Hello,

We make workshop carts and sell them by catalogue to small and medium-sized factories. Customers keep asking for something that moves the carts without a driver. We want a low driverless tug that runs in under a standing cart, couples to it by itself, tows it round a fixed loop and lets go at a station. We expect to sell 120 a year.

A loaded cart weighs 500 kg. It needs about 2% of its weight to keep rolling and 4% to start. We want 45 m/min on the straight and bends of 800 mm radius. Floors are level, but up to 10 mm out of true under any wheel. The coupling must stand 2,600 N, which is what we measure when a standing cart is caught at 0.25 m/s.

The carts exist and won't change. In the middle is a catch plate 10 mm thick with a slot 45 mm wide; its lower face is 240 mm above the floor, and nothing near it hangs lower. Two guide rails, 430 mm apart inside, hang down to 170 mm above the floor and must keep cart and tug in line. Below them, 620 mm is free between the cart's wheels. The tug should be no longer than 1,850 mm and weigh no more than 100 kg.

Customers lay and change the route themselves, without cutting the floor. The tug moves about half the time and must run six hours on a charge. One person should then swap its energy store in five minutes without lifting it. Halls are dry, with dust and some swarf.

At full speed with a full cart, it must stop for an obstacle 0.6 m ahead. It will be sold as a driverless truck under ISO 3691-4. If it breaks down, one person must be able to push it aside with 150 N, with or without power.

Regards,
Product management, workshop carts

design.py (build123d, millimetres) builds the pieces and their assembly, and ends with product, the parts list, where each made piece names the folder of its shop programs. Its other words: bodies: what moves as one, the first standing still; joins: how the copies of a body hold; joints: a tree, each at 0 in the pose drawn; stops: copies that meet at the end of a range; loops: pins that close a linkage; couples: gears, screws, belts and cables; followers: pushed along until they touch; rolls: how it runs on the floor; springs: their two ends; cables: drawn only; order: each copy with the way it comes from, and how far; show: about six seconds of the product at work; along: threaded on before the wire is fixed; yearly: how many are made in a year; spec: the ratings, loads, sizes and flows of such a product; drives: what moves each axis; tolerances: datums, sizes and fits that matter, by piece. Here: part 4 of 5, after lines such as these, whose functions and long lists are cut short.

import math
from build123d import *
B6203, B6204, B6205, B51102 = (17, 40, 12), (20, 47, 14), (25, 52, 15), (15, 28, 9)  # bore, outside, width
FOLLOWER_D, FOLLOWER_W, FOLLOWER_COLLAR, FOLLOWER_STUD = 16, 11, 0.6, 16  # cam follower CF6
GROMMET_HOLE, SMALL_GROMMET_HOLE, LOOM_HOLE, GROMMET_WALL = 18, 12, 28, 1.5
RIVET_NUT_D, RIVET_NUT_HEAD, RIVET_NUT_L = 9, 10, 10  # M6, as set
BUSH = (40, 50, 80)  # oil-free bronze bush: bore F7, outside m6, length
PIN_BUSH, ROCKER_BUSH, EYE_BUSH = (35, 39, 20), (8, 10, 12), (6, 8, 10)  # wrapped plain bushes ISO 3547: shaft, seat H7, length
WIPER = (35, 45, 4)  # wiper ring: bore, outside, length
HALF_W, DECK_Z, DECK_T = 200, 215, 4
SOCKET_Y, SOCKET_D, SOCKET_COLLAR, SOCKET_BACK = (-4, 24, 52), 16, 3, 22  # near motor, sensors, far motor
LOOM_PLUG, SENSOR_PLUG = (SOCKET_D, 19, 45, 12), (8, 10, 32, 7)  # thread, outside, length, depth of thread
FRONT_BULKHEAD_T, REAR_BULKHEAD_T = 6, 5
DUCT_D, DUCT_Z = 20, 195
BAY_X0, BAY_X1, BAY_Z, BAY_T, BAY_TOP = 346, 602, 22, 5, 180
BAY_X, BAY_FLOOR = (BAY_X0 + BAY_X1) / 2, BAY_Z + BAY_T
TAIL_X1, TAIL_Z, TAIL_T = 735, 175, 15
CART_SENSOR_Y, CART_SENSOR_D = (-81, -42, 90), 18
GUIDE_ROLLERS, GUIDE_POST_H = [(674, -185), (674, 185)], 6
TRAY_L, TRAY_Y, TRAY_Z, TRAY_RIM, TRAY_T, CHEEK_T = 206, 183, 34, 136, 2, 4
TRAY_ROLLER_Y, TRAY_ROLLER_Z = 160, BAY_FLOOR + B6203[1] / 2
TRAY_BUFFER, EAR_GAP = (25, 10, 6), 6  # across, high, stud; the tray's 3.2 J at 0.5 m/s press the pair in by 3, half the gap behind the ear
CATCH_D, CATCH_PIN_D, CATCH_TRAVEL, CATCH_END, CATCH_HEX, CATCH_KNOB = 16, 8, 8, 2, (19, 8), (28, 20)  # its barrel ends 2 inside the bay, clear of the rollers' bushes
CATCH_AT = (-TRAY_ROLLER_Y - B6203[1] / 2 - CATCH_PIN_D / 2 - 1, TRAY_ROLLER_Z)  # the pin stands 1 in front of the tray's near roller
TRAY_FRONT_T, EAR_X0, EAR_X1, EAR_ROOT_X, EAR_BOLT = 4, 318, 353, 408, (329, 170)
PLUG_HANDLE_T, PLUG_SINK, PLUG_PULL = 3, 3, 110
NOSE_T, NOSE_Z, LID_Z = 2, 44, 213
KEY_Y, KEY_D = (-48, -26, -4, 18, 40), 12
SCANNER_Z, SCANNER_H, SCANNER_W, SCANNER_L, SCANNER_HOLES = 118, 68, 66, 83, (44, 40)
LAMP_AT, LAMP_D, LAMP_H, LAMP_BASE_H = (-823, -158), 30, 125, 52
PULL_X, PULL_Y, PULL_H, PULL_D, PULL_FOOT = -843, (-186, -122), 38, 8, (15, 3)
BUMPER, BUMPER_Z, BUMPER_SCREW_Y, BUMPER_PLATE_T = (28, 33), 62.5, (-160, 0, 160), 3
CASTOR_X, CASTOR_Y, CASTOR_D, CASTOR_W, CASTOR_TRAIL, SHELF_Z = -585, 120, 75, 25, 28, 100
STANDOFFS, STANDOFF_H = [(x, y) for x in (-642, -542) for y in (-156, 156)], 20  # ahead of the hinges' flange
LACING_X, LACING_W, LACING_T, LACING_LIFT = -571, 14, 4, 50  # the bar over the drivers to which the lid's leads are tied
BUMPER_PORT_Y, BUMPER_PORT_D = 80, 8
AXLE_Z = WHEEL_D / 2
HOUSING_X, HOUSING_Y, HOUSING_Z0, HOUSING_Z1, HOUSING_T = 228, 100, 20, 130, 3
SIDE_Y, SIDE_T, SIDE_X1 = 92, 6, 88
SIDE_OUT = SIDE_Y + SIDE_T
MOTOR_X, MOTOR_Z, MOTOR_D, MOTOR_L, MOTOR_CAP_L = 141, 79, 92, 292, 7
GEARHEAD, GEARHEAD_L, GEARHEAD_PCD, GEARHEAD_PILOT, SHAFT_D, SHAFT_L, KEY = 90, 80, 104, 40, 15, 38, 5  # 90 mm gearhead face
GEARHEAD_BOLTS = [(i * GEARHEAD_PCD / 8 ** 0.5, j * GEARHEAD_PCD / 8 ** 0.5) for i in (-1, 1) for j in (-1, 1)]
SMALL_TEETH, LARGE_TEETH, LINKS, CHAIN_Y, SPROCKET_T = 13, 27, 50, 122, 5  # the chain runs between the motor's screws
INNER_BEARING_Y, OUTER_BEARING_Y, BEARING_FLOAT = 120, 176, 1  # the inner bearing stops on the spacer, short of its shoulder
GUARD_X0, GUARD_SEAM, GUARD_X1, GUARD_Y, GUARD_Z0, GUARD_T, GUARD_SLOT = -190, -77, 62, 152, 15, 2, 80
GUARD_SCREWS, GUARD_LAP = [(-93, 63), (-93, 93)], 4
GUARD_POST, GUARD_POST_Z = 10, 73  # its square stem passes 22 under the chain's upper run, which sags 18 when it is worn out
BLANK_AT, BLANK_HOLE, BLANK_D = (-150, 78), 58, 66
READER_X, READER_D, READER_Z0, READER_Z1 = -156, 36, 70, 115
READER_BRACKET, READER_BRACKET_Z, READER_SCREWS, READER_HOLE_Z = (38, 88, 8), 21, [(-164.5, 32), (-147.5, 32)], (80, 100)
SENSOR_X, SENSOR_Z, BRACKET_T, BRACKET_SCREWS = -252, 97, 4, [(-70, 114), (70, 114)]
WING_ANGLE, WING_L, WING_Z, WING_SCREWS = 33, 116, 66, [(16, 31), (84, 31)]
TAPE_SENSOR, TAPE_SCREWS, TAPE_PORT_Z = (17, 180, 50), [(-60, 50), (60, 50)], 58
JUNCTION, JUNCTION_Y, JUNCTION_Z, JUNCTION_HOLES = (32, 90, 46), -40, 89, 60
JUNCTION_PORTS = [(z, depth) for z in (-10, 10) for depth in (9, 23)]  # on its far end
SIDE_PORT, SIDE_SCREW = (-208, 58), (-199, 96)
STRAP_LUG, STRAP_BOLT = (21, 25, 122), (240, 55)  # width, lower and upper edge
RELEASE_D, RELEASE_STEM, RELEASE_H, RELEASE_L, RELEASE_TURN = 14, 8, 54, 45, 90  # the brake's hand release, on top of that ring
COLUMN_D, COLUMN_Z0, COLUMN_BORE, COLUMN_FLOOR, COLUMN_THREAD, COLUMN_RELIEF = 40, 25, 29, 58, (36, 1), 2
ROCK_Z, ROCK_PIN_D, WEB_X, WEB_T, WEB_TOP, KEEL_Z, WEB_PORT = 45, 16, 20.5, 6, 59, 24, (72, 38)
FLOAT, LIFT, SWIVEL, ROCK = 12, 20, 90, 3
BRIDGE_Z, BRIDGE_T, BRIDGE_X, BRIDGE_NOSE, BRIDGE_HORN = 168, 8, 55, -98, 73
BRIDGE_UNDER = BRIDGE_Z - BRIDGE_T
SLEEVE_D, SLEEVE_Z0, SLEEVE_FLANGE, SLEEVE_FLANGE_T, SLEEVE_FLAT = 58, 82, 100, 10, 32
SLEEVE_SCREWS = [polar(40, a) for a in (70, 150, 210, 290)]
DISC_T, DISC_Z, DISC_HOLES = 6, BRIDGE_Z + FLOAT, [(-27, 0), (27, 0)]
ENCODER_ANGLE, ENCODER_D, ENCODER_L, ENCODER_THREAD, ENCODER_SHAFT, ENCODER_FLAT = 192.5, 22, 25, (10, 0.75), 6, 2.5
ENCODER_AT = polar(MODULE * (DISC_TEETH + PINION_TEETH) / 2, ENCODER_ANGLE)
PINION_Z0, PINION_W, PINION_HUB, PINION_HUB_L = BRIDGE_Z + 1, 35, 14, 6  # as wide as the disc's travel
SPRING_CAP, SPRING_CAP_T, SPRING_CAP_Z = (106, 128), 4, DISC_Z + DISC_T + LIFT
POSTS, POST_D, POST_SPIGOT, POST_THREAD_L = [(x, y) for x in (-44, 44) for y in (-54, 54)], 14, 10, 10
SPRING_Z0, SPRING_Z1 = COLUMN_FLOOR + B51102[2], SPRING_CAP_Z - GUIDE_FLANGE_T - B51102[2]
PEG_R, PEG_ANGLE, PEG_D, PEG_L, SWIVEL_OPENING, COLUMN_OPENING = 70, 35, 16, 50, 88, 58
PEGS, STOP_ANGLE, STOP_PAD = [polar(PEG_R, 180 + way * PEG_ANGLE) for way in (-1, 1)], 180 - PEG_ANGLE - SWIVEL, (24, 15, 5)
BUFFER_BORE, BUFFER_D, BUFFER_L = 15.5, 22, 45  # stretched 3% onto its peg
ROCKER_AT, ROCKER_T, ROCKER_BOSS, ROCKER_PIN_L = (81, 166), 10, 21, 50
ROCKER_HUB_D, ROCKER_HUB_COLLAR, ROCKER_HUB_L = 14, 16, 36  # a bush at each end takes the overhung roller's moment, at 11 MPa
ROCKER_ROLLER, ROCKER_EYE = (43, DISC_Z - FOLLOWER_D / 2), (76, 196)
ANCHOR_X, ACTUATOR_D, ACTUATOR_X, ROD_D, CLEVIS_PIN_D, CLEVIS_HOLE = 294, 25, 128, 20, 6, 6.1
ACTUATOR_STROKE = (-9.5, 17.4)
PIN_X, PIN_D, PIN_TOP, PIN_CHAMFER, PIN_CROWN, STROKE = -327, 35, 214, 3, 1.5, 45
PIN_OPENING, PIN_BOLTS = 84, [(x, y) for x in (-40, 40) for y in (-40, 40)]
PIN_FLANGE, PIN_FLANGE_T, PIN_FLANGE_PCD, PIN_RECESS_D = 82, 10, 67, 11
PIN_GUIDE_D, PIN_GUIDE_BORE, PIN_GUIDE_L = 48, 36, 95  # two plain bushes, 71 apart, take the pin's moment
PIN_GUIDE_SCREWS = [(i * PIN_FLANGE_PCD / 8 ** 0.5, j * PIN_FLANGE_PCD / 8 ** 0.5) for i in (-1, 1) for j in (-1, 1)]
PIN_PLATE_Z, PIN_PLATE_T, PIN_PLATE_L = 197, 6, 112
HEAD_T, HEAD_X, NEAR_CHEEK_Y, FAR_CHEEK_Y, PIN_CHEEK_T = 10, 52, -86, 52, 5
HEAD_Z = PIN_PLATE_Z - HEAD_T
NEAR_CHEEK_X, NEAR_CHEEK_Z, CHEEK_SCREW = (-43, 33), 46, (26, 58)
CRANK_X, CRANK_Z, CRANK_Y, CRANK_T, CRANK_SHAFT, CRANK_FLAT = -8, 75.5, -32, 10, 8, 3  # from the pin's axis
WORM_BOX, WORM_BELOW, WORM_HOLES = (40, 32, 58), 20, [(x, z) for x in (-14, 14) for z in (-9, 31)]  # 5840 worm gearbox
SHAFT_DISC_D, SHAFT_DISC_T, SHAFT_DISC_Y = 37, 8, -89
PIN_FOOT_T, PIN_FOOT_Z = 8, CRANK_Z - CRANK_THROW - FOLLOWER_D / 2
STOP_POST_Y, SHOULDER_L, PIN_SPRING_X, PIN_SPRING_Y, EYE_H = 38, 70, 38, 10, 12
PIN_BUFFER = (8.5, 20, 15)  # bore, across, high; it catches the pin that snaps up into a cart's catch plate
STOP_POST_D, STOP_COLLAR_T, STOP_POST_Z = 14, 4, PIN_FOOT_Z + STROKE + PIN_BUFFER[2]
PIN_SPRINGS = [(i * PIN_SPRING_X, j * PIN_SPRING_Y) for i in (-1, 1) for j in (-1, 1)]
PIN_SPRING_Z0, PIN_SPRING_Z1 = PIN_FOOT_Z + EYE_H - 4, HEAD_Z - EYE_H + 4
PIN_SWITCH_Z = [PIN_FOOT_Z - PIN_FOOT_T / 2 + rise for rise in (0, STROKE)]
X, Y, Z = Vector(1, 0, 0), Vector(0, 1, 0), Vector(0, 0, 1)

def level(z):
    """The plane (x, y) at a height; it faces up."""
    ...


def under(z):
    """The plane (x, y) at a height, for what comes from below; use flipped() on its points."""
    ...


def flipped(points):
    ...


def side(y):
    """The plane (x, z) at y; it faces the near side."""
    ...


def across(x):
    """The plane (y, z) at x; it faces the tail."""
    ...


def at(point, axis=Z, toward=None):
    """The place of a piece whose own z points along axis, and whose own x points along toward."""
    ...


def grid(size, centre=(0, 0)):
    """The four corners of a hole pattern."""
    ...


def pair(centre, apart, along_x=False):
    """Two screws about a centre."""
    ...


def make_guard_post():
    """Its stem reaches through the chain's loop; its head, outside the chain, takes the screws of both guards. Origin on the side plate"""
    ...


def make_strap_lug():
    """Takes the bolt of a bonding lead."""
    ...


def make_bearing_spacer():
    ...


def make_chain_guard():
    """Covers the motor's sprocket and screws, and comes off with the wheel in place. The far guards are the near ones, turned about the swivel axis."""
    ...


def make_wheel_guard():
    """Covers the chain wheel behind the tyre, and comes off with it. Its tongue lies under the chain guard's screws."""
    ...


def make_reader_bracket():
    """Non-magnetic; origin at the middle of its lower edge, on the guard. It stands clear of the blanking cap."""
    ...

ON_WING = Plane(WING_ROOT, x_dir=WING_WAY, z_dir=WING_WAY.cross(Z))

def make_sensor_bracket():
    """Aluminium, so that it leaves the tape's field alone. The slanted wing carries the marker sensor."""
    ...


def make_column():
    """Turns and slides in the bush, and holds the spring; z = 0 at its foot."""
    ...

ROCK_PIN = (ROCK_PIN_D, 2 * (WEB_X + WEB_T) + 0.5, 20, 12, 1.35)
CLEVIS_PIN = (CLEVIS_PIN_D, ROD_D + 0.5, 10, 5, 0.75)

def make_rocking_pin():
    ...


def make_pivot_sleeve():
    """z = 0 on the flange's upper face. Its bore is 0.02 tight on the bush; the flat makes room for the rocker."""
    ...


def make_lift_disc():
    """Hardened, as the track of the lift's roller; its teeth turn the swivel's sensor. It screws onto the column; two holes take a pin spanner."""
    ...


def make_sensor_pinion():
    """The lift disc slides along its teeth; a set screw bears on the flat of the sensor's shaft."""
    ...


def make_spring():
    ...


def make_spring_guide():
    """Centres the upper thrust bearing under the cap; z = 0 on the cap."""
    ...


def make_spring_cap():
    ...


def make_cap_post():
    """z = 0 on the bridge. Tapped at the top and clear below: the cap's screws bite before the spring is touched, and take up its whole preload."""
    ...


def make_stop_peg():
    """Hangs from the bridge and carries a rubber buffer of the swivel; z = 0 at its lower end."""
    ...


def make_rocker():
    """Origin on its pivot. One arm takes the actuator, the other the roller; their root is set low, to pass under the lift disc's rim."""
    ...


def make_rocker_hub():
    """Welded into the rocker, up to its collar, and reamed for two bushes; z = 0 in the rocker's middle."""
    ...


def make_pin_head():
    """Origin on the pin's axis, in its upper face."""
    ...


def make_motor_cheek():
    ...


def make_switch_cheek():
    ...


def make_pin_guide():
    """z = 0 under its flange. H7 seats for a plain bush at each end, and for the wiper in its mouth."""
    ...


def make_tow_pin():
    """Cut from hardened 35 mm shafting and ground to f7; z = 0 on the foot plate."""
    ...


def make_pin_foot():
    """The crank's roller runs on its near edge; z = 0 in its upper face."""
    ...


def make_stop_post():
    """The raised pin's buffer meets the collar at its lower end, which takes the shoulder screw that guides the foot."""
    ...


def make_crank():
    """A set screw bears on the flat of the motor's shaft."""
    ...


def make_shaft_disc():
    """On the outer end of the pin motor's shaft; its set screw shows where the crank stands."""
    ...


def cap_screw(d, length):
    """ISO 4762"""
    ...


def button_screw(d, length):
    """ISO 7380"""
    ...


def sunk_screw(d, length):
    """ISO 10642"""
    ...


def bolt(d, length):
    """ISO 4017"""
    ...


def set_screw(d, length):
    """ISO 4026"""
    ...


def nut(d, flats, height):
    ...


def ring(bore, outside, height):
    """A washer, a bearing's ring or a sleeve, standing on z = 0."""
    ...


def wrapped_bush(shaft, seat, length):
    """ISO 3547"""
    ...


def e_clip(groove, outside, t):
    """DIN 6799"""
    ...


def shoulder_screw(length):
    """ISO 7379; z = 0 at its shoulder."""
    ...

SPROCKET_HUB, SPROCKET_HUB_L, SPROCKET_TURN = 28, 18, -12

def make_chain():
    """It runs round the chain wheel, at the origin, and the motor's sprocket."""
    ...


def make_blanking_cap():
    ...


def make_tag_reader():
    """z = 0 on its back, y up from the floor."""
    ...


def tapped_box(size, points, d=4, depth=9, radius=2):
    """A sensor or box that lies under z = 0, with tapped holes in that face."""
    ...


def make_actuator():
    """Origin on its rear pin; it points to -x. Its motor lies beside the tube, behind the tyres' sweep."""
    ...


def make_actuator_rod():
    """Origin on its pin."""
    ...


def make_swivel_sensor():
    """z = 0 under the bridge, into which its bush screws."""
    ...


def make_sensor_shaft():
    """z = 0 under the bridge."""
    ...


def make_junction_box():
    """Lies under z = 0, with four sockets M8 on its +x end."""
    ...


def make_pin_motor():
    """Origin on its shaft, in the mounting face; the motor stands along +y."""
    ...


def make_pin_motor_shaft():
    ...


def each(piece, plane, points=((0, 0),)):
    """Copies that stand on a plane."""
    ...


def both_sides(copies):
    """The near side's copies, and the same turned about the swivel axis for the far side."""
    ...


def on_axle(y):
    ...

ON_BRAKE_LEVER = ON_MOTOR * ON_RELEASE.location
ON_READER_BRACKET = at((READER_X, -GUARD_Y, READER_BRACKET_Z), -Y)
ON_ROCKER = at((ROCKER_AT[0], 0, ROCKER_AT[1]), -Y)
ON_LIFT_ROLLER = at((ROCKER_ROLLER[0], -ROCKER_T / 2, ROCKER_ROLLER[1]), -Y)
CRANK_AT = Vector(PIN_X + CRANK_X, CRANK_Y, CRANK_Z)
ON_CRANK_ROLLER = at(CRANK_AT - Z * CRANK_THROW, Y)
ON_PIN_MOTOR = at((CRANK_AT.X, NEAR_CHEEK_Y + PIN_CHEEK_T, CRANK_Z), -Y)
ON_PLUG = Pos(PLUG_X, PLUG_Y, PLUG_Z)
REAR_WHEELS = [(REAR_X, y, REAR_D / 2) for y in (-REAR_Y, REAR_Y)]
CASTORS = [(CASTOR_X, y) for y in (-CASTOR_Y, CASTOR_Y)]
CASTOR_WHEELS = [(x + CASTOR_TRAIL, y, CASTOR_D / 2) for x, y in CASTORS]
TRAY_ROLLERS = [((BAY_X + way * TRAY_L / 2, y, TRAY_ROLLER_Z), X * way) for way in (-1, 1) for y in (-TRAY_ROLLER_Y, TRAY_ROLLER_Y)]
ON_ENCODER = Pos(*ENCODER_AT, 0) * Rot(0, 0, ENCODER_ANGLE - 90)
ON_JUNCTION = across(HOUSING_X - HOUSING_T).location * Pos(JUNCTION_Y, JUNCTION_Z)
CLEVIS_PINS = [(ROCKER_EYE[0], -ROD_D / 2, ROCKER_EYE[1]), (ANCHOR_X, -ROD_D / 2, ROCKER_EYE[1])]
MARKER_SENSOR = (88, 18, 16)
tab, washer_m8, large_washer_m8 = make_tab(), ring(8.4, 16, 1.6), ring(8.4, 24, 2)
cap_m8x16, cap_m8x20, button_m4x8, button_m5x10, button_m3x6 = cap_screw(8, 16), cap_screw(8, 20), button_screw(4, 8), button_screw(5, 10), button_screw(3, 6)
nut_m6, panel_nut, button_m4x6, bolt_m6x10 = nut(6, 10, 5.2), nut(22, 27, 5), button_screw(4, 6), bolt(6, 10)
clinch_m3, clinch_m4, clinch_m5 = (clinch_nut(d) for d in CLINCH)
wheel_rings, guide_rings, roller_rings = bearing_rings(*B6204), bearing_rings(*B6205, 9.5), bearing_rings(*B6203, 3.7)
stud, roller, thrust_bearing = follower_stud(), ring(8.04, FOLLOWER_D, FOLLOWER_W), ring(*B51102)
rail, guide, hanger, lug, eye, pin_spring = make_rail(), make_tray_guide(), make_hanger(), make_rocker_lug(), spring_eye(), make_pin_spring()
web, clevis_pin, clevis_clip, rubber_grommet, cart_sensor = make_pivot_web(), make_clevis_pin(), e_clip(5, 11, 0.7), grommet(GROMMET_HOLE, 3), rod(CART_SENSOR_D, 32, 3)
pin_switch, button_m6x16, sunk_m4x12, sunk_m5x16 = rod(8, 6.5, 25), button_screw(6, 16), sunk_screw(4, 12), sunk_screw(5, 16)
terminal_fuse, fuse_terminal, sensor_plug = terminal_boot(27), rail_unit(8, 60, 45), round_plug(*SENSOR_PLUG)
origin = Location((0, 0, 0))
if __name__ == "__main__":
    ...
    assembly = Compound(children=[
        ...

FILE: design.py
        *both_sides([on_axle(y) * wheel_rings[0] for y in (INNER_BEARING_Y, OUTER_BEARING_Y)]),  # Wheel bearing inner ring
        *both_sides([on_axle(y) * wheel_rings[1] for y in (INNER_BEARING_Y, OUTER_BEARING_Y)]),  # Wheel bearing
        *both_sides([on_axle(INNER_BEARING_Y + B6204[2]) * make_bearing_spacer()]),  # Bearing spacer
        *both_sides([on_axle(OUTER_BEARING_Y + B6204[2]) * large_washer_m8]),  # Wheel washer
        *both_sides([on_axle(OUTER_BEARING_Y + B6204[2] + 2) * bolt(8, 16)]),  # Wheel bolt
        *both_sides([on_axle(CHAIN_Y) * make_chain()]),  # Chain
        *both_sides([at((GUARD_SCREWS[0][0], -SIDE_OUT, GUARD_POST_Z), -X, -Y) * make_guard_post()]),  # Guard post
        *both_sides([make_chain_guard()]),  # Chain guard
        *both_sides([make_wheel_guard()]),  # Wheel guard
        *both_sides([at((x, GUARD_T - GUARD_Y, z), Y) * clinch_m4 for x, z in READER_SCREWS]),  # Guard nut
        *both_sides(each(ring(5.3, 10, 1), side(-GUARD_Y), GUARD_SCREWS)),  # Guard washer
        *both_sides(each(button_screw(5, 12), side(-GUARD_Y - 1), GUARD_SCREWS)),  # Guard screw
        *both_sides(each(make_blanking_cap(), side(-GUARD_Y), [BLANK_AT])),  # Blanking cap
        *each(ring(6.4, 12, 1.6), side(-SIDE_OUT), [SIDE_SCREW]),  # Earth washer
        *each(button_screw(6, 8), side(-SIDE_OUT - 1.6), [SIDE_SCREW]),  # Unit earth screw
        at((0, -HOUSING_Y + 2, 0), -Y) * make_strap_lug(),  # Strap lug-1
        *each(bolt_m6x10, side(-HOUSING_Y + 2), [STRAP_BOLT]),  # Strap bolt
        at((STRAP_BOLT[0], HOUSING_T - HOUSING_Y + 2, STRAP_BOLT[1]), Y) * nut_m6,  # Strap nut-1
        ON_READER_BRACKET * make_reader_bracket(),  # Reader bracket-1
        at((READER_X, -GUARD_Y - READER_BRACKET[2], 0), -Y) * make_tag_reader(),  # Tag reader-1
        *[at((READER_X, -GUARD_Y - 2, z), Y) * sunk_m4x12 for z in READER_HOLE_Z],  # Reader screw
        *each(button_screw(4, 12), side(-GUARD_Y - READER_BRACKET[2]), READER_SCREWS),  # Reader bracket screw
        origin * make_sensor_bracket(),  # Sensor bracket-1
        *each(clinch_m5, across(HOUSING_T - HOUSING_X), BRACKET_SCREWS),  # Housing nut
        *each(button_m5x10, Plane((-HOUSING_X - BRACKET_T, 0, 0), x_dir=-Y, z_dir=-X), BRACKET_SCREWS),  # Sensor bracket screw
        at((SENSOR_X + BRACKET_T, 0, TAPE_SCREWS[0][1]), -X, -Y) * tapped_box((TAPE_SENSOR[1], TAPE_SENSOR[2], TAPE_SENSOR[0]), [(y, 0) for y, z in TAPE_SCREWS]),  # Tape sensor-1
        *each(button_screw(4, 10), Plane((SENSOR_X, 0, 0), x_dir=-Y, z_dir=-X), TAPE_SCREWS),  # Tape sensor screw
        *each(tapped_box(MARKER_SENSOR, pair((0, 0), WING_SCREWS[1][0] - WING_SCREWS[0][0], True)), ON_WING.offset(-BRACKET_T), [(50, WING_SCREWS[0][1])]),  # Marker sensor
        *each(button_screw(4, 10), ON_WING, WING_SCREWS),  # Marker sensor screw
        ON_JUNCTION * make_junction_box(),  # Junction box-1
        *[ON_JUNCTION * at((JUNCTION[1] / 2, z, -inward), X) * sensor_plug for z, inward in JUNCTION_PORTS],  # Sensor plug
        *each(button_screw(4, 10), across(HOUSING_X), pair((JUNCTION_Y, JUNCTION_Z), JUNCTION_HOLES, True)),  # Junction box screw
        # swivel, suspension and lift
        Pos(0, 0, COLUMN_Z0) * make_column(),  # Column-1
        at((-WEB_X - WEB_T, 0, ROCK_Z), X) * make_rocking_pin(),  # Rocking pin-1
        at((ROCK_PIN[1] - WEB_X - WEB_T, 0, ROCK_Z), X, Y) * e_clip(12, 23, 1.3),  # Rocking pin clip-1
        Pos(0, 0, BRIDGE_UNDER) * make_pivot_sleeve(),  # Pivot sleeve-1
        Pos(0, 0, SLEEVE_Z0) * ring(BUSH[0] + 0.03, *BUSH[1:]),  # Pivot bush-1
        *each(cap_screw(6, 16), under(BRIDGE_UNDER - SLEEVE_FLANGE_T), flipped(SLEEVE_SCREWS)),  # Sleeve screw
        Pos(0, 0, DISC_Z) * Rot(0, 0, ENCODER_ANGLE) * make_lift_disc(),  # Lift disc-1
        ON_ENCODER * Pos(0, 0, BRIDGE_UNDER) * make_swivel_sensor(),  # Swivel sensor-1
        ON_ENCODER * Pos(0, 0, BRIDGE_UNDER) * make_sensor_shaft(),  # Swivel sensor shaft-1
        ON_ENCODER * Pos(0, 0, PINION_Z0) * make_sensor_pinion(),  # Sensor pinion-1
        ON_ENCODER * at((0, ENCODER_FLAT + 4, PINION_Z0 + PINION_W + PINION_HUB_L / 2), Y) * set_screw(3, 4),  # Pinion set screw-1
        *[Pos(0, 0, z) * thrust_bearing for z in (COLUMN_FLOOR, SPRING_Z1)],  # Thrust bearing
        Pos(0, 0, SPRING_Z0) * make_spring(),  # Suspension spring-1
        Pos(0, 0, SPRING_CAP_Z) * make_spring_guide(),  # Spring guide-1
        Pos(0, 0, SPRING_CAP_Z) * make_spring_cap(),  # Spring cap-1
        *each(make_cap_post(), level(BRIDGE_Z), POSTS),  # Cap post
        *each(sunk_screw(5, 50), level(SPRING_CAP_Z + SPRING_CAP_T), POSTS),  # Spring cap screw
        *each(make_stop_peg(), level(BRIDGE_UNDER - PEG_L), PEGS),  # Stop peg
        *each(ring(BUFFER_BORE, BUFFER_D, BUFFER_L), level(BRIDGE_UNDER - BUFFER_L), PEGS),  # Swivel buffer
        *each(cap_m8x20, level(BRIDGE_Z), PEGS),  # Stop peg screw
        ON_ROCKER * make_rocker(),  # Rocker-1
        ON_ROCKER * make_rocker_hub(),  # Rocker hub-1
        *[ON_ROCKER * at((0, 0, way * ROCKER_HUB_L / 2), -Z * way) * wrapped_bush(*ROCKER_BUSH) for way in (1, -1)],  # Rocker bush
        at((ROCKER_EYE[0], -ROCKER_T / 2, ROCKER_EYE[1]), Y) * wrapped_bush(*EYE_BUSH),  # Eye bush-1
        ON_ROCKER * Pos(0, 0, -ROCKER_PIN_L / 2) * shoulder_screw(ROCKER_PIN_L),  # Rocker pin-1
        ON_ROCKER * at((0, 0, -ROCKER_PIN_L / 2), -Z) * nut_m6,  # Rocker pin nut-1
        *[place * stud for place in (ON_LIFT_ROLLER, ON_CRANK_ROLLER)],  # Follower stud
        *[place * Pos(0, 0, FOLLOWER_COLLAR) * roller for place in (ON_LIFT_ROLLER, ON_CRANK_ROLLER)],  # Follower roller
        *[place * Pos(0, 0, -ROCKER_T) * Rot(180, 0, 0) * nut_m6 for place in (ON_LIFT_ROLLER, ON_CRANK_ROLLER)],  # Follower nut
        Pos(ANCHOR_X, 0, ROCKER_EYE[1]) * make_actuator(),  # Lift actuator-1
        Pos(ROCKER_EYE[0], 0, ROCKER_EYE[1]) * make_actuator_rod(),  # Actuator rod-1
        *[at(p, Y) * clevis_pin for p in CLEVIS_PINS],  # Clevis pin
        *[at(p, Y, -Z) * Pos(0, 0, CLEVIS_PIN[1]) * clevis_clip for p in CLEVIS_PINS],  # Clevis pin clip
        # tow pin
        Pos(PIN_X, 0, PIN_PLATE_Z) * make_pin_head(),  # Pin head-1
        at((PIN_X, NEAR_CHEEK_Y + PIN_CHEEK_T, 0), -Y) * make_motor_cheek(),  # Motor cheek-1
        at((PIN_X, FAR_CHEEK_Y + PIN_CHEEK_T, 0), -Y) * make_switch_cheek(),  # Switch cheek-1
        *each(cap_m8x16, level(PIN_PLATE_Z + PIN_PLATE_T), [(PIN_X + x, y) for x, y in PIN_BOLTS]),  # Pin unit screw
        Pos(PIN_X, 0, PIN_PLATE_Z) * make_pin_guide(),  # Pin guide-1
        *[Pos(PIN_X, 0, PIN_PLATE_Z + PIN_FLANGE_T - depth) * wrapped_bush(*PIN_BUSH) for depth in (WIPER[2] + PIN_BUSH[2], PIN_GUIDE_L)],  # Pin bush

        Pos(PIN_X, 0, PIN_PLATE_Z + PIN_FLANGE_T - WIPER[2]) * ring(*WIPER),  # Pin wiper-1
        *each(cap_screw(6, 12), level(PIN_PLATE_Z + PIN_FLANGE_T - 6), [(PIN_X + x, y) for x, y in PIN_GUIDE_SCREWS]),  # Pin guide screw
        Pos(PIN_X, 0, PIN_FOOT_Z) * make_tow_pin(),  # Tow pin-1
        Pos(PIN_X, 0, PIN_FOOT_Z) * make_pin_foot(),  # Pin foot-1
        at((PIN_X, 0, PIN_FOOT_Z - PIN_FOOT_T), -Z) * sunk_screw(8, 20),  # Pin foot screw-1
        Pos(PIN_X, STOP_POST_Y, PIN_FOOT_Z) * ring(*PIN_BUFFER),  # Pin buffer-1
        Pos(PIN_X, STOP_POST_Y, STOP_POST_Z) * make_stop_post(),  # Stop post-1
        Pos(PIN_X, STOP_POST_Y, PIN_PLATE_Z) * sunk_screw(6, 20),  # Stop post screw-1
        at((PIN_X, STOP_POST_Y, STOP_POST_Z), -Z) * shoulder_screw(SHOULDER_L),  # Shoulder screw-1
        *[at((PIN_X + x, y, z), axis) * eye for z, axis in ((HEAD_Z, -Z), (PIN_FOOT_Z, Z)) for x, y in PIN_SPRINGS],  # Spring eye
        *[Pos(PIN_X + x, y, PIN_SPRING_Z0) * pin_spring for x, y in PIN_SPRINGS],  # Pin spring
        ON_PIN_MOTOR * make_pin_motor(),  # Pin motor-1
        ON_PIN_MOTOR * make_pin_motor_shaft(),  # Pin motor shaft-1
        *each(button_screw(4, 12), Plane(ON_PIN_MOTOR).offset(PIN_CHEEK_T), WORM_HOLES),  # Pin motor screw
        at(CRANK_AT, -Y) * make_crank(),  # Crank-1
        Pos(CRANK_AT + Vector(0, -CRANK_T / 2, CRANK_FLAT + 8)) * set_screw(5, 8),  # Crank set screw-1
        at((CRANK_AT.X, SHAFT_DISC_Y, CRANK_Z), -Y) * make_shaft_disc(),  # Shaft disc-1
        Pos(CRANK_AT.X, SHAFT_DISC_Y - SHAFT_DISC_T / 2, CRANK_Z + CRANK_FLAT + 12) * set_screw(4, 12),  # Disc set screw-1
        *[at((PIN_X, FAR_CHEEK_Y + PIN_CHEEK_T, z), Y) * pin_switch for z in PIN_SWITCH_Z],  # Pin switch
        *[at((PIN_X, FAR_CHEEK_Y + PIN_CHEEK_T, z), Y) * nut(8, 13, 4) for z in PIN_SWITCH_Z],  # Pin switch nut
        at((PIN_X + CHEEK_SCREW[0], NEAR_CHEEK_Y, CHEEK_SCREW[1]), -Y) * button_screw(5, 8),  # Pin earth screw-1
    ])


# ================================================================ product
WHITE, BLACK, ZINC = "#d3d8c6 paint", "#22252b paint", "zinc steel"
S235, C45, FREE_CUTTING = "mild steel S235", "steel C45", "free-cutting steel 11SMnPb30"
COARSE = {3: 0.5, 4: 0.7, 5: 0.8, 6: 1, 8: 1.25, 12: 1.75}


def made(finish, material, *names):
    return {name: {"folder": name.lower().replace(" ", "_"), "material": material, "finish": finish} for name in names}


def standard(name, *pieces, **more):
    return {piece: {"bought": name, "finish": "steel" if name.startswith("BEARING") else ZINC, **more} for piece in pieces}


def locked(name, *pieces, **more):
    """Screws and nuts with a patch of thread lock, DIN 267-28."""
    return standard(f"{name} with thread lock", *pieces, **more)


def unit(name, finish, grams, **more):
    return {"bought": name, "finish": finish, "grams": grams, **more}


def thread(male, d, z0, z1, points=((0, 0),), pitch=None):
    return [{"male": male, "d": d, "pitch": pitch or COARSE[d], "from": [x, y, z0], "to": [x, y, z1]} for x, y in points]


def copies(name, *numbers):
    """Copies 1 to n, or copies first to last."""
    return [f"{name}-{k}" for k in range(numbers[0] if len(numbers) > 1 else 1, numbers[-1] + 1)]


def joined(how, piece, *others):
    return [[piece, other, how] for other in others]


def hinge(name, on, point, axis, **more):
    return {"name": name, "type": "hinge", "on": on, "moves": name, "at": list(point), "axis": list(axis), **more}


def put(names, way=None, travel=40, **more):
    return {"put": [names] if isinstance(names, str) else names, **({"from": list(way), "travel": travel} if way else {}), **more}


def group(name, *steps):
    return {"group": name, "steps": list(steps)}


DRIVE_MOTOR = "brushless gear motor 24 V 150 W 3000 rpm, 15:1 gearhead, 5.7 N m, Hall encoder, spring-applied brake with hand release, detent and interlock contact"
PIN_MOTOR = "worm gear motor 5840 24 V 15 W 16 rpm with Hall encoder and suppression capacitors"
ACTUATOR = "linear actuator 24 V 40 W 2000 N, self-locking screw, potentiometer and limit switches"
REAR_CASTOR, FRONT_CASTOR = "rigid castor 105 x 34, rubber on steel, ball bearings", "swivel castor 75 x 25, polyurethane, ball bearings, M12 stem"
SCANNER = "infrared obstacle scanner 24 V 6 W, 3 m, 180 degrees, outputs on when clear, four inputs that select its field"
TOWER = "LED signal tower 24 V 2 W, 30 mm, two tiers"
STOP_BUTTON, SAFETY_EDGE = "emergency stop button 22 mm, 2 NC contacts", "safety edge 28 x 33 on aluminium rail, NC contacts"
FOLLOWER, LID_HINGE, TRAY_HANDLE = "cam follower CF6, needle bearing", "butt hinge 50 x 44", "weld-on folding handle 102 mm"
BATTERY_PLUG, GAS_SPRING = "two-pole battery connector 50 A", "gas spring 6 / 15, 100 N, with damped end stop and two eyes"
SWIVEL_SENSOR = "angle sensor 5 V, 3 turns, Hall effect, shaft 6 x 50"
TRAY_CATCH = "indexing plunger for thin walls, M16 x 1.5, steel pin 8 with 8 mm travel, plastic knob, no rest position, with thread lock"
barrel = thread(True, 22, 0, -14, pitch=1.5)

pieces = {
    **made(WHITE, S235, "Rail", "Front bulkhead", "Rear bulkhead", "Bulkhead cap", "Lock block", "Cradle", "Tray guide", "Buffer lug", "Tail plate", "Sensor rail", "Pin plate", "Bridge",
           "Hanger", "Rocker lug", "Anchor lug", "Loop bracket", "Deck", "Hatch", "Tie bar", "Bar foot", "Crossbar", "Tray pan", "Front cheek", "Rear cheek", "Tray front",
           "Plug handle", "Cap post", "Nose tub", "Nose wall", "Castor shelf", "Bumper plate", "Lid", "Window frame"),
    **{name: {"folder": "tab", "material": S235, "finish": WHITE} for name in ("Hatch tab", "Lid tab", "Gas spring tab")},
    **made(BLACK, S235, "Drive housing", "Side plate", "Pivot web", "Keel", "Stop pad", "Strap lug", "Guard post", "Chain guard", "Wheel guard"),
    **made(ZINC, S235, "Spring cap", "Pin head", "Motor cheek", "Switch cheek"),
    **made(ZINC, FREE_CUTTING, "Roller post", "Roller bush", "Bearing spacer", "Spring guide", "Stop peg", "Stop post", "Shaft disc", "Pin guide"),
    **made("blackened steel", C45, "Stub axle", "Chain wheel", "Column", "Pivot sleeve", "Lift disc", "Rocker", "Crank", "Pin foot", "Rocking pin", "Clevis pin"),
    **made("blackened steel", S235, "Rocker hub"),
    **made(BLACK, C45, "Wheel hub"),
    **made("#6b3b35 plastic", "rubber", "Tyre"),
    **made("black plastic", "acetal (POM)", "Sensor pinion", "Loom tray"),
    **made("grey plastic", "PA12", "Plug hood"),
    **made("steel", "hardened shaft steel", "Tow pin"),
    **made("spring steel", "spring steel", "Suspension spring", "Pin spring"),
    **made(WHITE, "aluminium 6061-T6", "Tray stay"),
    **made(BLACK, "aluminium 5052-H32", "Sensor bracket", "Lacing bar"),
    **made("#3a4058 paint", "aluminium 5052-H32", "Control panel"),
    **made("#9a6238 plastic", "phenolic laminate", "Reader bracket"),
    **made("clear", "acrylic", "Window pane"),
    **made("black rubber", "rubber EPDM", "Battery pad", "Battery block"),
    **made(ZINC, "galvanised steel DX51D", "Electrical plate"),
    **made("green", "FR4", "Control board"),
    **locked("ISO4762 M8x16", "Foot screw", "Pin unit screw", finish="blackened steel"),
    **locked("ISO4762 M8x16", "Castor screw"),
    **locked("ISO4762 M8x20", "Tie bar screw", "Motor screw", "Stop peg screw"),
    **locked("ISO4762 M6x10", "Nose screw"),
    **locked("ISO4762 M6x16", "Axle screw", "Sleeve screw"),
    **locked("ISO4762 M6x12", "Pin guide screw", finish="blackened steel"),
    **locked("ISO4762 M4x12", "Chain wheel screw"),
    **locked("ISO10642 M8x20", "Pin foot screw"),
    **locked("ISO10642 M6x20", "Stop post screw"),
    **standard("ISO10642 M5x50 fully threaded, with thread lock under the head", "Spring cap screw"),
    **locked("ISO10642 M5x16", "Tray roller screw"),
    **locked("ISO10642 M6x12", "Deck screw"),
    **locked("ISO10642 M6x10", "Hatch screw"),
    **locked("ISO10642 M4x12", "Reader screw"),
    **locked("ISO10642 M3x8", "Loom tray screw"),
    **locked("ISO7380 M6x16", "Stay screw"),
    **locked("ISO7380 M6x8", "Unit earth screw"),
    **locked("ISO7380 M5x12", "Guard screw"),
    **locked("ISO7380 M5x10", "Crossbar screw", "Bumper screw", "Plate screw", "Lacing bar screw", "Sensor bracket screw"),
    **locked("ISO7380 M5x8", "Frame earth screw", "Pin earth screw"),
    **locked("ISO7380 M4x12", "Pin motor screw", "Reader bracket screw"),
    **locked("ISO7380 M4x10", "Tape sensor screw", "Marker sensor screw", "Junction box screw"),
    **locked("ISO7380 M4x8", "Scanner screw", "Pull handle screw"),
    **locked("ISO7380 M4x6", "Hinge screw", "Leaf screw", "Unit screw", "DIN rail screw", "Relay rail screw"),
    **locked("ISO7380 M3x20", "Socket screw"),
    **locked("ISO7380 M3x16", "Plug screw"),
    **locked("ISO7380 M3x6", "Board screw", "Window screw", "Panel screw", "Hood screw"),
    **locked("ISO4017 M10x35", "Guide roller bolt"),
    **locked("ISO4017 M6x10", "Earth bolt", "Strap bolt"),
    **locked("ISO4017 M8x16", "Wheel bolt"),
    **locked("ISO4026 M5x6", "Sprocket set screw"),
    **locked("ISO4026 M5x8", "Crank set screw"),
    **locked("ISO4026 M4x12", "Disc set screw"),
    **standard("ISO4026 M3x4", "Pinion set screw"),
    **locked("ISO4032 M6", "Follower nut", "Rocker pin nut"),
    **standard("ISO4032 M6", "Earth nut", "Strap nut"),
    "Tray bolt": unit("shoulder screw ISO 7379 8 x 10, M6, zinc plated", ZINC, 11, threads=thread(True, 6, 0, -11)),
    "Tray catch": unit(TRAY_CATCH, ZINC, 30, threads=thread(True, CATCH_D, 0, -BAY_T - CATCH_END, pitch=1.5)),
    "Catch pin": unit(TRAY_CATCH, "black plastic", 35),
    "Tray buffer": unit("rubber buffer 25 x 10, 55 Shore A, 350 N/mm, with a steel stud M6 x 6", "black rubber", 14, threads=thread(True, 6, 0, -TRAY_BUFFER[2])),
    "Lid screw": unit("button head screw with collar ISO 7380-2 M6 x 8, with thread lock", ZINC, 4, threads=thread(True, 6, 0, -8)),
    "Rivet nut": unit("blind rivet nut M6, small countersunk head", ZINC, 2.8, material="steel", threads=thread(False, 6, 0, -RIVET_NUT_L)),
    **standard("ISO7040 M12", "Castor nut"),
    **standard("ISO7089 M8", "Motor washer"),
    **standard("ISO7089 M6", "Earth washer"),
    **standard("ISO7089 M5", "Guard washer"),
    **standard("large washer ISO 7093 6.4 x 18 x 1.6", "Nose washer", finish=ZINC, grams=3),
    **standard("large washer ISO 7094 6.6 x 22 x 2", "Tray roller washer", finish=ZINC, grams=5),
    **standard("large washer ISO 7093 8.4 x 24 x 2", "Wheel washer", finish=ZINC, grams=6),
    **standard("large washer ISO 7093 10.5 x 30 x 2.5", "Guide roller washer", finish=ZINC, grams=12),
    **standard("DIN6799 12", "Rocking pin clip"),
    **standard("DIN6799 5", "Clevis pin clip"),
    **standard("CLINCH M5", "Shelf nut", "Housing nut"),
    **standard("CLINCH M4", "Clinch nut", "Hinge nut", "Leaf nut", "Guard nut", "Floor nut"),
    **standard("CLINCH M3", "Window nut", "Slope nut"),
    **standard("STANDOFF M3x10", "Board standoff"),
    # sealed on both sides
    **standard("BEARING 6204", "Wheel bearing", "Wheel bearing inner ring"),
    **standard("BEARING 6203", "Tray roller", "Tray roller inner ring"),
    "Guide roller": unit("sealed ball bearing 6205-2RS 25 x 52 x 15", "steel", 70, material="steel"),
    "Guide roller inner ring": unit("sealed ball bearing 6205-2RS 25 x 52 x 15", "#5a2c30 plastic", 58, material="steel"),
    "Thrust bearing": unit("thrust ball bearing 51102 15 x 28 x 9", "steel", 23),
    "Pivot bush": unit("oil-free bush with graphite plugs 40 x 50 x 80", "bronze", 435, material="phosphor bronze"),
    **{name: unit("wrapped plain bush ISO 3547 {} x {} x {}, steel with a PTFE lining".format(*size), "steel", grams)
       for name, size, grams in (("Pin bush", PIN_BUSH, 35), ("Rocker bush", ROCKER_BUSH, 2.5), ("Eye bush", EYE_BUSH, 1.6))},
    "Pin wiper": unit("wiper ring 35 x 45 x 4", "black rubber", 5, material="rubber NBR"),
    "Follower stud": unit(FOLLOWER, "steel", 9, threads=thread(True, 6, -8, -FOLLOWER_STUD)),
    "Follower roller": unit(FOLLOWER, "steel", 10),
    "Shoulder screw": unit("shoulder screw ISO 7379 8 x 70, M6", "blackened steel", 34, threads=thread(True, 6, 0, -11)),
    "Rocker pin": unit("shoulder screw ISO 7379 8 x 50, M6, hardened and ground", "blackened steel", 26, threads=thread(True, 6, 0, -11)),
    "Gas spring screw": unit("shoulder screw ISO 7379 8 x 10, M6, with thread lock", "blackened steel", 11, threads=thread(True, 6, 0, -11)),
    "Gas spring": unit(GAS_SPRING, BLACK, 70),
    "Gas spring rod": unit(GAS_SPRING, "chrome", 40),
    "Spring eye": unit("spring anchor M5", ZINC, 3, threads=thread(True, 5, 0, -7)),
    **{name: unit(f"hexagon standoff M5 x {length}, male and female", ZINC, grams, threads=thread(True, 5, 0, -6) + thread(False, 5, length, length - 12))
       for name, length, grams in (("Plate standoff", STANDOFF_H, 8), ("Lacing standoff", LACING_LIFT, 21))},
    **{name: unit(f"grommet for a hole of {hole} mm in a wall of {wall} mm", "black rubber", 1, material="rubber") for name, hole, wall in (
        ("Grommet", GROMMET_HOLE, 3), ("Bulkhead grommet", GROMMET_HOLE, REAR_BULKHEAD_T),
        ("Small grommet", SMALL_GROMMET_HOLE, 3), ("Side grommet", SMALL_GROMMET_HOLE, SIDE_T), ("Web grommet", GROMMET_HOLE, WEB_T),
        ("Duct grommet", DUCT_D, NOSE_T + FRONT_BULKHEAD_T))},
    **{name: unit(f"slit grommet for a hole of {LOOM_HOLE} mm in a wall of {wall} mm", "black rubber", 2, material="rubber")
       for name, wall in (("Wall grommet", NOSE_T), ("Bridge grommet", BRIDGE_T))},
    **{name: unit(f"cable bush for a hole of {hole} mm", "black plastic", 1, material="PA6") for name, hole in (("Cap bush", SMALL_GROMMET_HOLE), ("Bumper bush", BUMPER_PORT_D))},
    "Cable tie base": unit("self-adhesive cable tie base 25 x 25", "white plastic", 2, material="PA6"),
    "Pin buffer": unit("polyurethane spring ring {} x {} x {}, 90 Shore A, 500 N/mm".format(*PIN_BUFFER), "black rubber", 5, material="rubber"),
    "Swivel buffer": unit("rubber sleeve 15.5 x 22 x 45", "black rubber", 9, material="rubber"),
    "Blanking cap": unit("blanking grommet for a 58 mm hole", "black rubber", 9, material="rubber"),
    "Drive motor": unit(DRIVE_MOTOR, "#1c1e22 paint", 3900, threads=thread(False, 8, 0, -18, GEARHEAD_BOLTS)),
    "Motor cap": unit(DRIVE_MOTOR, "aluminium", 60),
    "Brake cover screw": unit(DRIVE_MOTOR, ZINC, 0.3),
    "Brake lever": unit(DRIVE_MOTOR, "blackened steel", 22),
    "Motor shaft": unit(DRIVE_MOTOR, "steel", 110),
    "Motor sprocket": unit("sprocket 06B-1, 13 teeth, bore 15 with keyway", "blackened steel", 100,
                           threads=[{"male": False, "d": 5, "pitch": 0.8, "from": [0, SPROCKET_HUB / 2, -SPROCKET_HUB_L / 2],
                               "to": [0, SHAFT_D / 2 + 2.3, -SPROCKET_HUB_L / 2]}]),
    "Chain": unit("roller chain 06B-1, 9.525 mm pitch, 50 links", "blackened steel", 195),
    "Lift actuator": unit(ACTUATOR, "aluminium", 800),
    "Actuator rod": unit(ACTUATOR, "stainless steel", 120),
    "Pin motor": unit(PIN_MOTOR, ZINC, 340, threads=thread(False, 4, 0, -8, WORM_HOLES)),
    "Pin motor shaft": unit(PIN_MOTOR, "steel", 25),
    "Rear fork": unit(REAR_CASTOR, ZINC, 560),
    "Rear wheel": unit(REAR_CASTOR, ZINC, 300),
    "Rear tyre": unit(REAR_CASTOR, "black rubber", 110),
    "Castor stem": unit(FRONT_CASTOR, ZINC, 90, threads=thread(True, 12, 0, 18)),
    "Castor fork": unit(FRONT_CASTOR, ZINC, 170),
    "Castor wheel": unit(FRONT_CASTOR, "grey plastic", 100),
    "Bail clip": unit(TRAY_HANDLE, WHITE, 45, material=S235),
    "Bail": unit(TRAY_HANDLE, WHITE, 65, material=S235),
    "Fixed leaf": unit(LID_HINGE, WHITE, 25),
    "Lid leaf": unit(LID_HINGE, WHITE, 20),
    "Pull handle": unit("bow handle 64 mm, M4", WHITE, 20, threads=thread(False, 4, 0, 10, [(0, 0), (0, PULL_Y[1] - PULL_Y[0])])),
    "Bumper": unit(SAFETY_EDGE, "black rubber", 180),
    "Bumper rail": unit(SAFETY_EDGE, "aluminium", 110, threads=thread(False, 5, 0, 8.5, [(y, 0) for y in BUMPER_SCREW_Y])),
    "Battery": unit("sealed lead-acid battery 12 V 35 Ah, AGM, case U1 195 x 130 x 165, for use in any position", "#26282e plastic", 10500),
    "Terminal clamp": unit("battery terminal clamp with boot", "black rubber", 35),
    "Terminal fuse": unit("battery terminal clamp with 50 A fuse and boot", "black rubber", 55),
    "Battery plug": unit(BATTERY_PLUG + ", battery half", "grey plastic", 45),
    "Battery socket": unit(BATTERY_PLUG + ", frame half", "grey plastic", 45),
    "Motor driver": unit("brushless motor driver 24 V 15 A with enable input, monitored low-side brake output and RS-485", "#2a2c30 paint", 330),
    "Contactor": unit("DC contactor 24 V 50 A with coil suppression", "black plastic", 190),
    "Fuse holder": unit("fuse holder with MIDI fuse 40 A", "black plastic", 45),
    "Control fuse": unit("fuse terminal with 5 A fuse", "black plastic", 15, material="PA6"),
    "Driver fuse": unit("fuse terminal with 20 A blade fuse", "black plastic", 15, material="PA6"),
    "Sounder": unit("sounder 24 V 1 W", "black plastic", 15),
    "DIN rail": unit("DIN rail TH 35-7.5, 120 mm", ZINC, 40),
    "Relay rail": unit("DIN rail TH 35-7.5, 50 mm", ZINC, 17),
    "Safety relay": unit("safety relay 24 V 2 W, two channels, manual reset, 3 NO and 1 NC contacts 6 A", "yellow plastic", 190, material="PA6"),
    "Stop relay": unit("relay with force-guided contacts 24 V 0.4 W, 3 NO and 1 NC 6 A, in its socket", "grey plastic", 70, material="PA6"),
    "Terminal block": unit("distribution terminal block 24 V 50 A", "grey plastic", 90, material="PA6"),
    "Panel key": unit("push button 12 mm, 24 V", "light grey plastic", 5, threads=thread(True, KEY_D, 0, -10, pitch=1)),
    "Key nut": unit("panel nut M12 x 1", "brass", 1, threads=thread(False, KEY_D, 0, 2.5, pitch=1)),
    **{name: unit(f"lock nut M{d} x 1", "nickel", grams, material="brass", threads=thread(False, d, 0, 4, pitch=1))
       for name, d, grams in (("Cart sensor nut", CART_SENSOR_D, 8), ("Socket nut", SOCKET_D, 4), ("Pin switch nut", 8, 3))},
    "Station display": unit("LED panel display 24 V 1 W, RS-485", "#18b060 plastic", 15, material="ABS"),
    "Battery meter": unit("LCD battery meter 24 V", "#8b9a94 plastic", 15, material="ABS"),
    "Stop button": unit(STOP_BUTTON, "chrome", 60, threads=barrel),
    "Stop button head": unit(STOP_BUTTON, "#b01e32 plastic", 10),
    "Reset button": unit("push button 22 mm, 24 V", "#d0452c plastic", 35, threads=barrel),
    "Main switch": unit("key switch 22 mm, 24 V 6 A: off, on, and a third position with spring return and 3 NO contacts", "chrome", 70, threads=barrel),
    **standard("panel nut M22 x 1.5", "Panel nut", "Tower nut", finish="black plastic", grams=3, threads=thread(False, 22, 0, 5, pitch=1.5)),
    "Scanner": unit(SCANNER, "#2f4fa8 plastic", 150, threads=thread(False, 4, 0, 8, grid(SCANNER_HOLES))),
    "Scanner head": unit(SCANNER, "#23252c plastic", 120),
    "Scanner guard": unit(SCANNER, "#e08a1e plastic", 20),
    "Scanner window": unit(SCANNER, "#121216 plastic", 60),
    "Signal tower": unit(TOWER, "aluminium", 50, threads=barrel + thread(False, 24, LAMP_BASE_H, LAMP_BASE_H - 7, pitch=1)),
    "Tower lens": unit(TOWER, "clear", 30, threads=thread(True, 24, 0, -5, pitch=1) + thread(True, 24, LAMP_H - LAMP_BASE_H - 9, LAMP_H - LAMP_BASE_H - 4, pitch=1)),
    "Tower cap": unit(TOWER, "aluminium", 8, threads=thread(False, 24, 0, 6.5, pitch=1)),
    "Tape sensor": unit("magnetic tape sensor, 16 points, 24 V, RS-485", "black plastic", 200, threads=thread(False, 4, 0, -9, [(y, 0) for y, z in TAPE_SCREWS])),
    "Marker sensor": unit("magnetic marker sensor 24 V", "#55534c plastic", 45, threads=thread(False, 4, 0, -9, pair((0, 0), WING_SCREWS[1][0] - WING_SCREWS[0][0], True))),
    "Tag reader": unit("RFID tag reader 24 V 1 W, RS-485", "#2b2826 plastic", 70, threads=thread(False, 4, 0, 9, [(0, z) for z in READER_HOLE_Z])),
    "Junction box": unit("sensor junction box 24 V 4 A, four keyed sockets M8", "light grey plastic", 110, threads=thread(False, 4, 0, -9, pair((0, 0), JUNCTION_HOLES, True)) + [
        {"male": True, "d": SENSOR_PLUG[0], "pitch": 1, "from": [JUNCTION[1] / 2, z, -inward], "to": [JUNCTION[1] / 2 + SENSOR_PLUG[3], z, -inward]} for z, inward in JUNCTION_PORTS]),
    "Sensor plug": unit("keyed plug M8, 5 poles, 24 V 3 A", "black plastic", 6, threads=thread(False, SENSOR_PLUG[0], 0, SENSOR_PLUG[3], pitch=1)),
    "Loom socket": unit("keyed panel socket M16, 3 poles 15 A and 7 signal poles", "nickel", 25,
                        threads=thread(True, SOCKET_D, 0, -SOCKET_BACK, pitch=1) + thread(True, SOCKET_D, SOCKET_COLLAR, SOCKET_COLLAR + LOOM_PLUG[3], pitch=1)),
    "Loom plug": unit("keyed plug M16, 3 poles 15 A and 7 signal poles", "nickel", 30, threads=thread(False, SOCKET_D, 0, LOOM_PLUG[3], pitch=1)),
    "Cart sensor": unit("diffuse photoelectric sensor M18, 24 V", "#6d7480 plastic", 30, threads=thread(True, CART_SENSOR_D, 3, -32, pitch=1)),
    "Pin switch": unit("inductive proximity switch M8, 24 V", "stainless steel", 15, threads=thread(True, 8, 25, -6.5, pitch=1)),
    "Swivel sensor": unit(SWIVEL_SENSOR, "#2f4fa8 plastic", 25, threads=thread(True, ENCODER_THREAD[0], 0, BRIDGE_T, pitch=ENCODER_THREAD[1])),
    "Swivel sensor shaft": unit(SWIVEL_SENSOR, "stainless steel", 12),
}
pieces["Column"]["threads"] = thread(True, COLUMN_THREAD[0], DISC_Z - COLUMN_Z0 + COLUMN_RELIEF, DISC_Z - COLUMN_Z0 + DISC_T, pitch=COLUMN_THREAD[1])
pieces["Lift disc"]["threads"] = thread(False, COLUMN_THREAD[0], 0, DISC_T, pitch=COLUMN_THREAD[1])

SIDES, RAISED = ((1, "near", -1), (2, "far", 1)), ACTUATOR_STROKE[1] - 0.5
bodies = {
    "frame": [],
    "column": ["Column-1", "Lift disc-1", "Thrust bearing-1"],
    "drive unit": ["Drive housing-1", "Keel-1", "Rocking pin-1", "Rocking pin clip-1", "Earth washer-1", "Unit earth screw-1", "Strap lug-1", "Strap bolt-1", "Strap nut-1",
                   "Reader bracket-1", "Tag reader-1", "Sensor bracket-1", "Tape sensor-1",
                   "Marker sensor-1", "Junction box-1", "Loom tray-1", "Small grommet-2", "Side grommet-1", *copies("Motor washer", 8),
                   *copies("Motor screw", 8), *copies("Axle screw", 8), *copies("Sensor plug", 4), *copies("Loom tray screw", 4),
                   *copies("Wheel bearing inner ring", 4), *copies("Guard washer", 4), *copies("Guard screw", 4), *copies("Guard nut", 4),
                   *(c for name in ("Side plate", "Pivot web", "Drive motor", "Motor cap", "Stub axle", "Bearing spacer", "Wheel washer", "Wheel bolt", "Chain",
                                    "Guard post", "Chain guard", "Wheel guard", "Blanking cap", "Housing nut", "Stop pad", "Web grommet", "Brake cover screw",
                                    "Reader screw", "Reader bracket screw", "Sensor bracket screw", "Tape sensor screw", "Marker sensor screw",
                                        "Junction box screw") for c in copies(name, 2))],
    **{f"{name} wheel": [f"Wheel hub-{k}", f"Tyre-{k}", f"Chain wheel-{k}", *copies("Chain wheel screw", 6 * k - 5, 6 * k),
        *copies("Wheel bearing", 2 * k - 1, 2 * k)] for k, name, way in SIDES},
    **{f"{name} motor": [f"Motor shaft-{k}", f"Motor sprocket-{k}", f"Sprocket set screw-{k}"] for k, name, way in SIDES},
    **{f"{name} brake lever": [f"Brake lever-{k}"] for k, name, way in SIDES},
    "swivel sensor": ["Swivel sensor shaft-1", "Sensor pinion-1", "Pinion set screw-1"],
    "rocker": ["Rocker-1", "Rocker hub-1", *copies("Rocker bush", 2), "Eye bush-1", "Follower stud-1", "Follower nut-1"],
    "lift roller": ["Follower roller-1"],
    "actuator": ["Lift actuator-1"],
    "lift": ["Actuator rod-1", "Clevis pin-1", "Clevis pin clip-1"],
    "pin crank": ["Pin motor shaft-1", "Crank-1", "Crank set screw-1", "Shaft disc-1", "Disc set screw-1", "Follower stud-2", "Follower nut-2"],
    "crank roller": ["Follower roller-2"],
    "tow pin": ["Tow pin-1", "Pin foot-1", "Pin foot screw-1", "Pin buffer-1", *copies("Spring eye", 5, 8)],
    **{f"{name} rear wheel": [f"Rear wheel-{k}", f"Rear tyre-{k}"] for k, name, way in SIDES},
    **{f"{name} castor": [f"Castor fork-{k}"] for k, name, way in SIDES},
    **{f"{name} castor wheel": [f"Castor wheel-{k}"] for k, name, way in SIDES},
    **{f"{name} guide roller": [f"Guide roller-{k}"] for k, name, way in SIDES},
    "tray": ["Tray pan-1", "Tray front-1", "Front cheek-1", "Rear cheek-1", "Bail clip-1", "Battery pad-1", "Tray stay-1", *copies("Battery block", 6),
             *copies("Terminal fuse", 2), *copies("Terminal clamp", 2), *copies("Battery", 2), *copies("Stay screw", 2),
             *(c for name in ("Tray roller washer", "Tray roller inner ring", "Roller bush", "Tray roller screw") for c in copies(name, 4))],
    "battery plug": ["Battery plug-1", "Plug handle-1", "Plug hood-1", *copies("Plug screw", 2), *copies("Hood screw", 2)],
    **{f"tray roller {k}": [f"Tray roller-{k}"] for k in range(1, 5)},
    "bail": ["Bail-1"],
    "tray bolt": ["Tray bolt-1"],
    "tray catch": ["Catch pin-1"],
    "lid": ["Lid-1", "Window frame-1", "Window pane-1", "Control panel-1", "Station display-1", "Battery meter-1", "Stop button-1", "Stop button head-1",
        "Reset button-1", "Main switch-1",
            "Scanner-1", "Scanner head-1", "Scanner guard-1", "Scanner window-1", "Signal tower-1", "Tower lens-1", "Tower cap-1", "Tower nut-1", "Pull handle-1",
            "Gas spring tab-2", "Gas spring screw-2", *copies("Panel nut", 3), *copies("Cable tie base", 6),
            *copies("Panel key", 5), *copies("Key nut", 5), *(c for name in ("Lid leaf", "Pull handle screw") for c in copies(name, 2)),
            *(c for name in ("Leaf screw", "Leaf nut", "Window screw", "Window nut", "Panel screw", "Slope nut", "Scanner screw") for c in copies(name, 4))],
    **{f"lid screw {k}": [f"Lid screw-{k}"] for k in range(1, 5)},
    "gas spring rod": ["Gas spring rod-1"],
    "gas spring": ["Gas spring-1"],
}

joins = [
    # frame, nose, tray, drive housing, pin frame and rocker: MIG fillet welds
    *(j for k in (1, 2) for j in joined("weld", f"Rail-{k}", "Front bulkhead-1", "Rear bulkhead-1", "Pin plate-1", "Loop bracket-1", f"Hanger-{k}")),
    *joined("weld", "Bridge-1", *copies("Hanger", 2), *copies("Rocker lug", 2), *copies("Cap post", 4)),
    *joined("weld", "Rear bulkhead-1", "Anchor lug-1", "Lock block-1", "Bulkhead cap-1", "Cradle-1"),
    *joined("weld", "Cradle-1", "Bulkhead cap-1", "Lock block-1", "Tail plate-1", *copies("Tray guide", 4), *copies("Buffer lug", 2)),
    *joined("weld", "Tail plate-1", "Sensor rail-1"),
    *joined("weld", "Tie bar-1", "Bar foot-1"),
    *joined("weld", "Deck-1", *copies("Hatch tab", 6)),
    *joined("weld", "Nose tub-1", "Nose wall-1", "Castor shelf-1", "Bumper plate-1", "Gas spring tab-1", *copies("Lid tab", 4)),
    *joined("weld", "Lid-1", "Gas spring tab-2"),
    *joined("weld", "Nose wall-1", "Castor shelf-1"),
    *joined("weld", "Tray pan-1", "Front cheek-1", "Rear cheek-1"),
    *joined("weld", "Tray front-1", "Tray pan-1", "Front cheek-1", "Rear cheek-1", "Bail clip-1"),
    *(j for k in (1, 2) for j in joined("weld", f"Side plate-{k}", "Drive housing-1", "Keel-1", f"Guard post-{k}", *copies("Pivot web", 2))),
    *joined("weld", "Keel-1", *copies("Pivot web", 2)),  # 3 mm fillets along the webs' outer faces
    *joined("weld", "Drive housing-1", "Strap lug-1", *copies("Stop pad", 2)),
    *joined("weld", "Pin head-1", "Motor cheek-1", "Switch cheek-1"),
    *joined("weld", "Rocker-1", "Rocker hub-1"),
    *joined("press", "Rocker hub-1", *copies("Rocker bush", 2)),
    *joined("press", "Rocker-1", "Eye bush-1"),
    *joined("press", "Pivot sleeve-1", "Pivot bush-1"),
    *joined("press", "Pin guide-1", "Pin wiper-1", *copies("Pin bush", 2)),
    *([f"Stop peg-{k}", f"Swivel buffer-{k}", "press"] for k in (1, 2)),
    *(j for k in (1, 2) for j in joined("press", f"Wheel hub-{k}", *copies("Wheel bearing", 2 * k - 1, 2 * k)) + joined("overmould", f"Tyre-{k}", f"Wheel hub-{k}")),
    *joined("press", "Electrical plate-1", *copies("Clinch nut", 12), *copies("Board standoff", 4)),
    *joined("press", "Lid-1", *copies("Leaf nut", 4), *copies("Window nut", 4), *copies("Slope nut", 4)),
    *joined("press", "Nose wall-1", *copies("Hinge nut", 4)),
    *joined("press", "Nose tub-1", *copies("Floor nut", 2)),
    *joined("press", "Castor shelf-1", *copies("Shelf nut", 4)),
    *joined("press", "Drive housing-1", *copies("Housing nut", 2)),
    *(j for k in (1, 2) for j in joined("press", f"Chain guard-{k}", *copies("Guard nut", 2 * k - 1, 2 * k))),
    *joined("press", "Bulkhead cap-1", "Cap bush-1"),
    *joined("press", "Bumper plate-1", "Bumper bush-1"),
    *([f"Rail-{2 - k % 2}", f"Rivet nut-{k}", "crimp"] for k in range(1, 5)),  # they are upset behind the wall
    *joined("snap", "Control panel-1", "Station display-1", "Battery meter-1"),
    *joined("snap", "DIN rail-1", "Stop relay-1", "Control fuse-1", "Terminal block-1", *copies("Driver fuse", 2)),
    *joined("snap", "Relay rail-1", "Safety relay-1"),
    *([wall, f"Grommet-{k}", "snap"] for k, wall in enumerate(["Rail-1"] + 3 * ["Rail-2"], 1)),
    *([f"Pivot web-{k}", f"Web grommet-{k}", "snap"] for k in (1, 2)),
    *([wall, ring, "snap"] for wall, ring in (("Sensor rail-1", "Small grommet-1"), ("Drive housing-1", "Small grommet-2"), ("Side plate-1", "Side grommet-1"),
                                               ("Nose wall-1", "Wall grommet-1"), ("Bridge-1", "Bridge grommet-1"))),
    *joined("snap", "Rear bulkhead-1", *copies("Bulkhead grommet", 2)),
    *joined("snap", "Front bulkhead-1", *copies("Duct grommet", 2)),
    *([f"Chain guard-{k}", f"Blanking cap-{k}", "snap"] for k in (1, 2)),
    *(j for k in (1, 2) for j in joined("clamp", f"Battery-{k}", f"Terminal fuse-{k}", f"Terminal clamp-{k}")),
    *joined("glue", "Column-1", "Lift disc-1"),  # screwed on with thread lock
    *joined("glue", "Lid-1", *copies("Cable tie base", 6)),
    *joined("glue", "Window frame-1", "Window pane-1"),
    *joined("glue", "Tray stay-1", *copies("Battery block", 2)),
    *joined("glue", "Tray front-1", *copies("Battery block", 3, 4)),
    *joined("glue", "Tray pan-1", "Battery pad-1", *copies("Battery block", 5, 6)),
    *([f"Battery-{k}", "Battery pad-1", "rests"] for k in (1, 2)),
    *joined("rests", "Thrust bearing-1", "Column-1"),
    *joined("rests", "Pin buffer-1", "Pin foot-1"),  # captive on the shoulder screw
]

joints = [
    {"name": "column", "type": "turn-slide", "on": "frame", "moves": "column", "at": [0, 0, SLEEVE_Z0 + 30], "axis": [0, 0, 1],
        "range": {"slide": [-FLOAT, LIFT], "turn": [-SWIVEL, SWIVEL]}},
    {**hinge("rock", "column", (0, 0, ROCK_Z), X, range=[-ROCK, ROCK], after={"lift": RAISED}), "moves": "drive unit"},
    *(hinge(f"{name} wheel", "drive unit", (0, way * OUTER_BEARING_Y, AXLE_Z), Y) for k, name, way in SIDES),
    *(hinge(f"{name} motor", "drive unit", (way * MOTOR_X, way * SIDE_Y, MOTOR_Z), Y) for k, name, way in SIDES),
    # swung outward into its detent, it holds the brake off without current
    *(hinge(f"{name} brake lever", "drive unit", place.position, -Z, range=[0, RELEASE_TURN], holds_by=[f"Brake lever-{k}", f"Drive motor-{k}"])
      for (k, name, way), place in zip(SIDES, both_sides([ON_BRAKE_LEVER]))),
    hinge("swivel sensor", "frame", (*ENCODER_AT, BRIDGE_Z - 5), Z),
    hinge("rocker", "frame", (ROCKER_AT[0], 0, ROCKER_AT[1]), Y),
    hinge("lift roller", "rocker", ON_LIFT_ROLLER.position - Y * 6, Y),
    hinge("actuator", "frame", (ANCHOR_X, 0, ROCKER_EYE[1]), Y),
    # in travel it rests at its lower end, and the column floats clear of the roller; 0 is where the roller touches the disc
    {"name": "lift", "type": "slide", "on": "actuator", "moves": "lift", "at": [ACTUATOR_X + 15, 0, ROCKER_EYE[1]], "axis": [1, 0, 0], "range": list(ACTUATOR_STROKE)},
    hinge("pin crank", "frame", CRANK_AT - Y * 30, Y),
    hinge("crank roller", "pin crank", ON_CRANK_ROLLER.position + Y * 6, Y),
    {"name": "tow pin", "type": "slide", "on": "frame", "moves": "tow pin", "at": [PIN_X, 0, HEAD_Z], "axis": [0, 0, 1], "range": [0, STROKE]},
    *(hinge(f"{name} rear wheel", "frame", REAR_WHEELS[k - 1], Y) for k, name, way in SIDES),
    *(hinge(f"{name} castor", "frame", (*CASTORS[k - 1], SHELF_Z - 10), Z) for k, name, way in SIDES),
    *(hinge(f"{name} castor wheel", f"{name} castor", CASTOR_WHEELS[k - 1], Y) for k, name, way in SIDES),
    *(hinge(f"{name} guide roller", "frame", (*GUIDE_ROLLERS[k - 1], TAIL_Z + GUIDE_POST_H + B6205[2] / 2), Z) for k, name, way in SIDES),
    {"name": "tray bolt", "type": "screw", "on": "frame", "moves": "tray bolt", "at": [EAR_BOLT[0], -TRAY_Y, EAR_BOLT[1]], "axis": [0, -1, 0], "pitch": 1,
        "range": [0, 13 * 360], "comes_out": True},
    # its spring keeps it in the rollers' way until a hand draws it
    {"name": "tray catch", "type": "slide", "on": "frame", "moves": "tray catch", "at": [BAY_X1, *CATCH_AT], "axis": [1, 0, 0], "range": [0, CATCH_TRAVEL],
        "holds_by": ["Tray catch-1", "Catch pin-1"]},
    # the springs of its contacts hold it in the socket
    {"name": "battery plug", "type": "slide", "on": "frame", "moves": "battery plug", "at": list(ON_PLUG.position), "axis": [0, -1, 0], "range": [0, PLUG_PULL],
        "comes_out": True},

    {"name": "tray", "type": "slide", "on": "frame", "moves": "tray", "at": [BAY_X, 0, TRAY_ROLLER_Z], "axis": [0, -1, 0], "range": [0, 2 * HALF_W],
        "comes_out": True, "after": {"tray bolt": 13 * 360, "battery plug": PLUG_PULL, "tray catch": CATCH_TRAVEL}},
    *(hinge(f"tray roller {k}", "tray", Vector(p) + way * 8, X) for k, (p, way) in enumerate(TRAY_ROLLERS, 1)),
